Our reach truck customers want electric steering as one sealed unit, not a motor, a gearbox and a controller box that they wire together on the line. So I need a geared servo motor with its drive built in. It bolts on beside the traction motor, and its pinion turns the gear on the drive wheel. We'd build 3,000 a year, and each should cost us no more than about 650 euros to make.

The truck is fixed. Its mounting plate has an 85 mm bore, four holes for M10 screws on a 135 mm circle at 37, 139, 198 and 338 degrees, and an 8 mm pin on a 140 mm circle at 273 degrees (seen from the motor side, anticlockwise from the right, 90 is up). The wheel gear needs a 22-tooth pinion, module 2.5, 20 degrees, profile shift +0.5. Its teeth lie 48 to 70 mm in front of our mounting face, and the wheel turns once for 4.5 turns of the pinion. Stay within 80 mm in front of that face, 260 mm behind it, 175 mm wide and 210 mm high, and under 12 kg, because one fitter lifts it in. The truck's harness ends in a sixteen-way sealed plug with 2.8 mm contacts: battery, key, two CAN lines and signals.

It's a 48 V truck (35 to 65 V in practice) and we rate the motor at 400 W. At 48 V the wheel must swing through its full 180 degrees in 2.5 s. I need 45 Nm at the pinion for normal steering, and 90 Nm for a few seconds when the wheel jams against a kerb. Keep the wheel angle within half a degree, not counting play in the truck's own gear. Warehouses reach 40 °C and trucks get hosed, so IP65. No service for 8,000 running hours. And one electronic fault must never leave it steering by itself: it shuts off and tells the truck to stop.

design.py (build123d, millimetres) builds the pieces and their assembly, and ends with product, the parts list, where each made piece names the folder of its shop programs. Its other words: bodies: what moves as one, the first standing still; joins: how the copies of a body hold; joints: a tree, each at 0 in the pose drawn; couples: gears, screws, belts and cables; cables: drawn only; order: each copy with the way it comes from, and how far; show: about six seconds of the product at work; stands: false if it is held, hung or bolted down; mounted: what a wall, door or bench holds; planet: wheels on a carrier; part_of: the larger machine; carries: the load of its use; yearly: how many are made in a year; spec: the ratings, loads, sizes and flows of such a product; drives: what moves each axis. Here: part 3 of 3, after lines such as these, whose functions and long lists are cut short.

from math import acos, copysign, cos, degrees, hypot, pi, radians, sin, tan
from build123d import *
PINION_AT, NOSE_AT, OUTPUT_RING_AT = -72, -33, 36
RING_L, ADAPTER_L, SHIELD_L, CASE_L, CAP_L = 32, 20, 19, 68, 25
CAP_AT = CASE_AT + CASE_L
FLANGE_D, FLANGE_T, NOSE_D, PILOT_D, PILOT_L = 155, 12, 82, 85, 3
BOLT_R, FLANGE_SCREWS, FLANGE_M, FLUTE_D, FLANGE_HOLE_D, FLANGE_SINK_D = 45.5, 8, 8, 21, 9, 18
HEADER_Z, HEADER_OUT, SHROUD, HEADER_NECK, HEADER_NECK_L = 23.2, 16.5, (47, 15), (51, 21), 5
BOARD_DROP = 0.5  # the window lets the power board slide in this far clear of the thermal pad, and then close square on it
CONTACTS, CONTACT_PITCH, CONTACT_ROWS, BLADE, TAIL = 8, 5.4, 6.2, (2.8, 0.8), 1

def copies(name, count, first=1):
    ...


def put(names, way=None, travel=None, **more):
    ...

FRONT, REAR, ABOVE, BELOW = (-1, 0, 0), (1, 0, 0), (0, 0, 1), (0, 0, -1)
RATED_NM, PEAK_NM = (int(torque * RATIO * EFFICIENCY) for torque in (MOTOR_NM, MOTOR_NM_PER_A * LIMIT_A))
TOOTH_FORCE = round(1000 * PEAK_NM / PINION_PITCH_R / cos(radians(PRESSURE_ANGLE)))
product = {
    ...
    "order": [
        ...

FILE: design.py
        # The shaft stands on its rear end while a sleeve presses each bearing on by its inner ring, so that no force passes the balls.
        {"group": "shaft", "steps": [
            put("Output shaft-1"), put(["Output bearing inner-2", "Output bearing outer-2"], FRONT, 105), put("Bearing spacer-1", FRONT, 90),
            put(["Output bearing inner-1", "Output bearing outer-1"], FRONT, 75), put("Shim-1", FRONT, 60), put("Shaft circlip-1", FRONT, 60)]},
        {"group": "output carrier", "steps": [put("Output carrier-1"), put(copies("Planet pin", 3), REAR, 15)]},
        {"group": "carrier", "steps": [put("Input carrier-1"), put(copies("Planet pin", 3, 4), REAR, 15), put("Output sun-1", FRONT, 15)]},
        {"group": "adapter", "steps": [put("Adapter-1"), put(copies("Dowel", 2, 3), FRONT, 12)]},
        # The header comes with its contacts in place
        {"group": "header", "steps": [put("Header-1"), put(copies("Upper contact", CONTACTS), REAR, 25), put(copies("Lower contact", CONTACTS), REAR, 25)]},
        {"group": "power", "steps": [
            put("Power board-1"), put("@header", BELOW, 10), put(["Board header-1", "Phase socket-1"], BELOW, 35), put("Header gasket-1", FRONT, 25)]},
        {"group": "control", "steps": [put("Control board-1"), put("Board socket-1", ABOVE, 10)]},
        {"group": "controller", "steps": [
            put("Controller cover-1"), put("Thermal pad-1", BELOW, 45), put("@power", path=[[0, 0, -BOARD_DROP], [HEADER_OUT + 1.5, 0, 0], [0, 0, -45]]),
            put(copies("Header screw", 2), FRONT, 30), put(copies("Board spacer", 4), BELOW, 50), put("@control", BELOW, 25), put(copies("Board screw", 4), BELOW, 30)]},
        put("Flange-1"),
        # The shaft slides into the warmed nose with its bearings. Carrier and pinion are each pressed on with the anvil under the shaft's other end.
        # The output seal takes 3 g of grease behind its lip.
        put("@shaft", FRONT, 85), put("Bore circlip-1", FRONT, 60), put("@output carrier", REAR, 20), put("Output seal-1", FRONT, 55),
        put("Pinion key-1", path=[[0, 0, 6], [-45, 0, 0]]), put("Pinion-1", FRONT, 55),
        put("Output ring-1", REAR, 40), put(copies("Flange screw", FLANGE_SCREWS), FRONT, 125),
        # Output stage: 0.5 g of grease in each needle cup, and 18 g on the teeth and between the planets before the greased thrust ring closes it.
        put(copies("Planet washer", 3), REAR, 30), *[put(f"@planet {k}", REAR, 30) for k in (1, 2, 3)], put("Thrust ring-1", REAR, 10),
        put(copies("Dowel", 2), REAR, 15), put("Input ring-1", REAR, 15), put("@carrier", REAR, 60),
        # Input stage: the same doses of grease.
        put(copies("Planet washer", 3, 4), REAR, 30), *[put(f"@planet {k}", REAR, 30) for k in (4, 5, 6)], put("Thrust ring-2", REAR, 10),
        put("@adapter", REAR, 15), put(copies("Gearbox screw", 4), REAR, 70), put("@motor", REAR, 50), put(copies("Motor screw", 4), REAR, 130),
        # The base drops over the wired plug, which is then screwed to its posts. Base screws 1.5 N m, cover screws 0.9 N m.
        put("Lead gasket-1", ABOVE, 40), put("Controller base-1", ABOVE, 40), put(copies("Base sealing washer", 4), ABOVE, 40), put(copies("Base screw", 4), ABOVE, 45),
        put("Phase plug-1", ABOVE, 20), put(copies("Plug screw", 2), ABOVE, 30),
        # Closing the cover mates the plug; the wrong way round, the plug holds it 17 clear of its gasket and the screws don't reach.
        put("Cover gasket-1", ABOVE, 35), put("@controller", ABOVE, 40), put(copies("Cover sealing washer", 4), ABOVE, 20), put(copies("Cover screw", 4), ABOVE, 65),
        put("Label-1", (0, -1, 0), 45),
    ],
    "show": [{"move": {"steer": 405}, "seconds": 1.7}, {"move": {"steer": -405}, "seconds": 3.3}, {"move": {"steer": 0}, "seconds": 1.7}],  # the wheel's 90 degrees to each side
    "carries": [{"on": ["Pinion-1"], "newtons": TOOTH_FORCE, "way": [0, 1, 0]}],
    "stands": False,
    "mounted": ["Flange-1"],
    "part_of": "reach truck",
    "spec": {
        "size": [CAP_AT + CAP_L - PINION_AT, FLANGE_D, None],
        "grams": 10000,
        "volts": 48, "watts": 400, "ip": 65,
        "loads": [{"joint": "steer", "newton_metres": PEAK_NM}],
    },
}
